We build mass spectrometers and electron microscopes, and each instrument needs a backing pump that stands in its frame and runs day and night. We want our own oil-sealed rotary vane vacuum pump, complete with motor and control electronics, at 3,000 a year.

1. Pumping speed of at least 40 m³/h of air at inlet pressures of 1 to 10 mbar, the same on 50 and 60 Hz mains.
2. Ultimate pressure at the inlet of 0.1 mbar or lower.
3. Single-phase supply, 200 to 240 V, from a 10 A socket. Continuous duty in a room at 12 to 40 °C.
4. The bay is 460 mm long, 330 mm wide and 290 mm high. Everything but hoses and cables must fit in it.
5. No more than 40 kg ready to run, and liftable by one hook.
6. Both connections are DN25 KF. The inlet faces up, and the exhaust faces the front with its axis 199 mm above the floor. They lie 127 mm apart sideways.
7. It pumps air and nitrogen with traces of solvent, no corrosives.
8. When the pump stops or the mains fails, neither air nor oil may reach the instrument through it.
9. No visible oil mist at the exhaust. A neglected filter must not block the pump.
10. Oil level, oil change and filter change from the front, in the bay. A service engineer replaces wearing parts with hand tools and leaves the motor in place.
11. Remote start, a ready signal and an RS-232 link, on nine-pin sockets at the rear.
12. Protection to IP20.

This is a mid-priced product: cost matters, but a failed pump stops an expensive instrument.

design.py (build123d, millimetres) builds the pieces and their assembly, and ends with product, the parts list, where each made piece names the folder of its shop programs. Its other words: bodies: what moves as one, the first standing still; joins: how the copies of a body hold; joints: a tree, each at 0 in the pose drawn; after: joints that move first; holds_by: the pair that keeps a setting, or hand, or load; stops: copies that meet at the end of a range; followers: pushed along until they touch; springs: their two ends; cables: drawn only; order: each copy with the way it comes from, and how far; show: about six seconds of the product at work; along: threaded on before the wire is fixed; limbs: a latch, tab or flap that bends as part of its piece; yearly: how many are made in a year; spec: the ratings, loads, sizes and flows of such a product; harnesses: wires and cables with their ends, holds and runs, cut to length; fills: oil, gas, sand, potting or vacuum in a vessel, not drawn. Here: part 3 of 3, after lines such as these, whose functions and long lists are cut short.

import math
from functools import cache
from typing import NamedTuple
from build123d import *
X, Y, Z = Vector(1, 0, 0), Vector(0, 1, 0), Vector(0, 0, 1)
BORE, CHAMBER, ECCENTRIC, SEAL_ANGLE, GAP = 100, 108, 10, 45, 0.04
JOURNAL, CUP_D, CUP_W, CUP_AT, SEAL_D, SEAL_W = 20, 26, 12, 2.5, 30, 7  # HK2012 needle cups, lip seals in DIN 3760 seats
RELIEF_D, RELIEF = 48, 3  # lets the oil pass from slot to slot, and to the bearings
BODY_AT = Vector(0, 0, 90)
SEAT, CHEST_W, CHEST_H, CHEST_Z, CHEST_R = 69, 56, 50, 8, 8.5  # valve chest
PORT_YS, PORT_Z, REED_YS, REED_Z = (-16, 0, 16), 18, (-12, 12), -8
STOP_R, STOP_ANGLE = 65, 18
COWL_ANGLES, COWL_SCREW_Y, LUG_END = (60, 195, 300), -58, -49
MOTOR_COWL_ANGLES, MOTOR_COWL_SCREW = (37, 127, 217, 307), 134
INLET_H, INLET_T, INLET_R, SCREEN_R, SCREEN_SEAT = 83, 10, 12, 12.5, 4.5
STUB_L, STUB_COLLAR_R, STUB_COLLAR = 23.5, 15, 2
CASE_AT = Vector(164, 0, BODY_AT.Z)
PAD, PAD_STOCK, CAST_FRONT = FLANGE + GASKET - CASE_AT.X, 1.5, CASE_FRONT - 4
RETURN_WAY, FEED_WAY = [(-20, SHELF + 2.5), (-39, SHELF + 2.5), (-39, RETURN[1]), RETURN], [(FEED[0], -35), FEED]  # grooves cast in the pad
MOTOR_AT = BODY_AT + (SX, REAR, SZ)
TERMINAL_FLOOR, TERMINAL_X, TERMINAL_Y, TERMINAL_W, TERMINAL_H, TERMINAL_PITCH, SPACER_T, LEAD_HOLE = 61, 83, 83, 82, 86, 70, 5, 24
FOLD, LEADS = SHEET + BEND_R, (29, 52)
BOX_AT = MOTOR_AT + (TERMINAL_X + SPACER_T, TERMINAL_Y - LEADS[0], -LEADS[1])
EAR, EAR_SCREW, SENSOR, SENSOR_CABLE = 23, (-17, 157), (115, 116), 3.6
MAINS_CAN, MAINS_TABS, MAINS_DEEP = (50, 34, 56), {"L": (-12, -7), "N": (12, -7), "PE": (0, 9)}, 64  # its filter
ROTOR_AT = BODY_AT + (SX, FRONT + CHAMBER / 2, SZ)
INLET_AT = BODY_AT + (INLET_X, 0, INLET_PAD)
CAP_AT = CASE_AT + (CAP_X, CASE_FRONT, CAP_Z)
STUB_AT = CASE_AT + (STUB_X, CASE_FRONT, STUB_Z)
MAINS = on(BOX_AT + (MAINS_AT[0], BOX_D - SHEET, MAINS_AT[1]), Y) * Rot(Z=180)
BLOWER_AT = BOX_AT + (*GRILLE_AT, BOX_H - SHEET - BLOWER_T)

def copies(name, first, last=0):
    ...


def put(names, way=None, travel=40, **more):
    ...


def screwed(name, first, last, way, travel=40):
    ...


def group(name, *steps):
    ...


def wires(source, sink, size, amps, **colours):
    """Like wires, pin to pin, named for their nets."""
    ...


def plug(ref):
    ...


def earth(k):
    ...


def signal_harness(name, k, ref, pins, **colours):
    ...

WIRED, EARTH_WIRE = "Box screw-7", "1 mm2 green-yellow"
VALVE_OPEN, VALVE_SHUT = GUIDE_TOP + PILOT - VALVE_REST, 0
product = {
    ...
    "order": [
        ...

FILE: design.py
        put("Reed-1", X, 60), put("Reed stop-1", X, 60), *screwed("Reed", 1, 2, X, 60), put("Oil jet-1", X),
        group("valve", put("Valve disc-1"), put("Valve face-1", Z)),
        put(["Valve guide-1", "Inlet O-ring-1", "Lifting eye-1"], Z), put("Valve spring-1", Z), put("@valve", Z),
        put("Inlet housing-1", Z), put(copies("Inlet screw", 4), Z, 100), put("Inlet screen-1", Z), put("Spider-1", Y),
        group("motor", put(["Motor-1", "Motor shaft-1"]), put("Key-2", -Y), put("Coupling hub-2", -Y), put("Set screw-2", X, 12)),
        put("@motor", Y), put(copies("Tie rod", 4), Y, 190), put(copies("Tie nut", 4), Y),
        *(put(f"{name}-{k}", way) for k, way in ((1, -Y), (2, Y)) for name in ("Fan", "Fan washer", "Fan lock washer", "Fan screw")),
        put("Pump cowl-1", -Y, 90), put("Motor cowl-1", Y, 90),
        *(step for k, a in enumerate(COWL_ANGLES + MOTOR_COWL_ANGLES, 1) for step in screwed("Cowl", k, k, X.rotate(Axis.Y, -a), 20)),
        put("Motor prop-1", -Z), put(copies("Rubber foot", 2), -Z),
        group("wall", put("Front panel-1"), put(copies("Clinch nut", 10, 11), -X, 10), put("Buffer-1", -Y)),
        group("chassis", put("Inverter chassis-1"), put(copies("Standoff", 11), -X), put(["Grommet-1", "Cable grommet-1"], -X),
              put(copies("Clinch nut", 4), Y, 10), put(copies("Clinch nut", 5, 7), -Y, 10), put("@wall", -Y), *screwed("Box", 1, 4, -Y)),
        put("Terminal spacer-1", X), put("@chassis", X), *screwed("Chassis", 1, 4, X, 140),
        group("board", put("Inverter board-1"), put(copies("Sink spacer", 4), X), put("Power module-1", X), put("Heat sink-1", X),
              *screwed("Module", 1, 2, -X)),
        put("@board", path=[X * 22, Y * 160]), *screwed("Board", 1, 7, X, 120), *screwed("Sink", 1, 4, X, 120),
        put(["Cooling fan-1", "Cooling fan impeller-1"], X, 120), put(copies("Grille screw", 4), Z),
        group("panel", put("Socket panel-1"), put(copies("Clinch nut", 8, 9), -X, 10), put("Mains inlet-1", -Y),
              put(copies("Signal socket", 2) + copies("Earth stud", 2), Y),
              *screwed("Mains", 1, 2, Y), put(copies("Jack screw", 4), Y), put(copies("Jack nut", 4), -Y)),
        put("@panel", Y), *screwed("Box", 5, 7, Y), put(copies("Earth lock washer", 2), -Y, 15), put(copies("Earth nut", 2), -Y, 15),
        put("Inverter cover-1", X), *screwed("Box", 8, 11, X),
        group("filter", put("Mist filter-1"), put("Filter O-ring-1", Y)),
        group("case", put("Oil case-1"), put(copies("Stud", 4), -X), put(copies("Rubber foot", 3, 4), -Z), put("@filter", -Y, 220),
              put(["Filter spring-1", "Cap O-ring-1", "Cover gasket-1"], -Y), put(["Filter cap-1", "End cover-1"], -Y),
              put(["Fill seal-1", "Drain seal-1", "Glass seal-1", "Stub O-ring-1"], -Y), *screwed("Cover", 1, 6, -Y),
              put(["Fill plug-1", "Drain plug-1", "Sight glass-1", "Exhaust stub-1"], -Y)),
        put("Case gasket-1", X), put("@case", X, 150), *screwed("Ear", 1, 1, -X, 20),
        *(put(copies(name, k, k + 1), path=[-X * off, way * 60]) for name, off in (("Flange washer", 11), ("Flange nut", 9)) for k, way in ((1, Z), (3, -Z))),
    ],
    "harnesses": [
        {"name": "Mains", "after": WIRED,
         "ends": {"board": plug("J1"), "inlet": {"on": "Mains inlet-1", "by": "spade 6.3", "at": (MAINS * Pos(0, MAINS_TABS["L"][1], -MAINS_DEEP)).position,
                                                 "out": -Y, "row": -X, "pitch": 2 * MAINS_TABS["N"][0]}},
         "runs": [["inlet", 95, "board"]], "wires": wires("inlet", "board", "1 mm2", 6, L="brown", NEUTRAL="blue")},
        {"name": "Earth", "after": WIRED,  # to the socket panel; chassis and cover are earthed through their screws and toothed washers
         "ends": {"stud": earth(1), "inlet": {"on": "Mains inlet-1", "by": "spade 6.3", "at": (MAINS * Pos(*MAINS_TABS["PE"], -MAINS_DEEP)).position, "out": -Y}},
         "runs": [["inlet", 120, "stud"]], "wires": [["PE", "inlet.1", "stud.1", EARTH_WIRE]]},
        {"name": "Motor", "after": WIRED,
         "ends": {"board": plug("J2"), "stud": earth(2),
                  "motor": {"on": "Motor-1", "by": "lead", "at": MOTOR_AT + (TERMINAL_FLOOR, TERMINAL_Y, 0), "out": X, "row": Y}},
         "holds": {"fork": {"at": BOX_AT + (50, *LEADS), "along": X}},
         "runs": [{"via": ["motor", 80, "fork"], "cover": "sleeve"}, ["fork", 55, "board"], ["fork", 150, BOX_AT + (85, 70, 72), "stud"]],
         "wires": [*wires("motor", "board", "0.75 mm2", 3.3, U="black", V="brown", W="grey"), ["PE", "motor.4", "stud.1", EARTH_WIRE]]},
        {"name": "Fan", "after": WIRED,
         "ends": {"board": plug("J3"), "fan": {"on": "Cooling fan-1", "by": "lead", "at": BLOWER_AT + (25, 42, 0), "out": -Z, "row": Y}},
         "runs": [["fan", 90, "board"]], "wires": wires("fan", "board", "AWG24", 0.13, **{"+12V": "red", "0V": "black"})},
        {"name": "Thermal switch", "after": WIRED,  # it is plugged on the board, not at the wall
         "ends": {"board": {**plug("J6"), "fitted_in_place": True},
                  "motor": {"on": "Motor-1", "by": "lead", "at": MOTOR_AT + (TERMINAL_X - 6, TERMINAL_Y + TERMINAL_W / 2, 28), "out": Y, "row": Z}},
         "holds": {"wall": {"by": "Cable grommet-1", "at": BOX_AT + (-2, *SENSOR), "along": X}},
         "runs": [["motor", 80, "wall", 90, "board"]],
         "cables": [{"kind": "2x0.25 cable", "d": SENSOR_CABLE, "from": "motor", "to": "board",
                     "cores": [["+12V", "1", "1", "brown", 0.005], ["COOL", "2", "2", "white", 0.005]]}]},
        signal_harness("Remote", 1, "J4", (1, 2, 3, 4), REMOTE="white", READY="green", **{"+12V": "red", "0V": "black"}),
        signal_harness("Serial", 2, "J5", (2, 3, 5), TXD="orange", RXD="yellow", **{"0V": "black"}),  # RS-232, for a straight cable
    ],
    "show": [{"move": {"valve": VALVE_OPEN, "reed": STOP_ANGLE, "rotor": 180, "impeller": 360}, "seconds": 1},
             {"move": {"rotor": 1260, "impeller": 2160}, "seconds": 4, "steady": True},
             {"move": {"valve": VALVE_SHUT, "reed": 0, "rotor": 1440, "impeller": 2520}, "seconds": 1}],
    "fills": [{"in": "Oil case-1", "of": "mineral oil", "litres": 1}],
    "spec": {
        "size": [291, 418, 257], "grams": 34800,
        "volts": 230, "watts": 750,  # at the shaft, for 1200 VA at most from the mains: while roughing, the inverter holds this power by running slower
        "rpm": 1450, "ip": 20, "mbar": 0.05, "range_c": [12, 40],
        "mates": [["Inlet housing-1", "KF25 flange", INLET_AT + Z * INLET_H, Z], ["Exhaust stub-1", "KF25 flange", STUB_AT - Y * STUB_L, -Y]],
        "vacuum": ["Inlet housing-1", "Pump body-1", "Front plate-1", "Rear plate-1"],
        "wetted": ["Pump body-1", "Front plate-1", "Rear plate-1", "Rotor-1", *copies("Vane", 3), *copies("Lip seal", 2), "Reed-1", "Reed stop-1", "Oil jet-1",
                   "Case gasket-1", "Oil case-1", "Cover gasket-1", "End cover-1", "Sight glass-1", "Mist filter-1", "Filter cap-1"],
        "meets": ["air", "N2", "mineral oil"],
        "loads": [{"joint": "rotor", "newton_metres": 4.9}, {"in": "Oil case-1", "bar": 0.5}, {"on": "Lifting eye-1", "newtons": 700, "way": Z}],
        "flows": [  # the vanes carry the gas from the first passage to the second; it seeps through the filter's wall into the third
            {"of": "air", "bar": 1, "in": INLET_AT + Z * (INLET_H - 2), "out": BODY_AT + (-12, 0, BORE / 2),
             "open": {"valve": VALVE_OPEN}, "shut": {"valve": VALVE_SHUT}},
            {"of": "air", "bar": 0.5, "in": BODY_AT + (SEAT - 10, 0, PORT_Z), "out": CAP_AT + Y * 100, "open": {"reed": STOP_ANGLE}, "shut": {"reed": 0}},
            {"of": "air", "bar": 0.5, "in": STUB_AT + Y * 100, "out": STUB_AT - Y * (STUB_L - 5)},
            {"of": "mineral oil", "bar": 1, "in": CASE_AT + (PAD + 5, *FEED_WAY[0]), "out": ROTOR_AT + (JOURNAL, (CHAMBER + RELIEF) / 2, 0)}],
    },
}
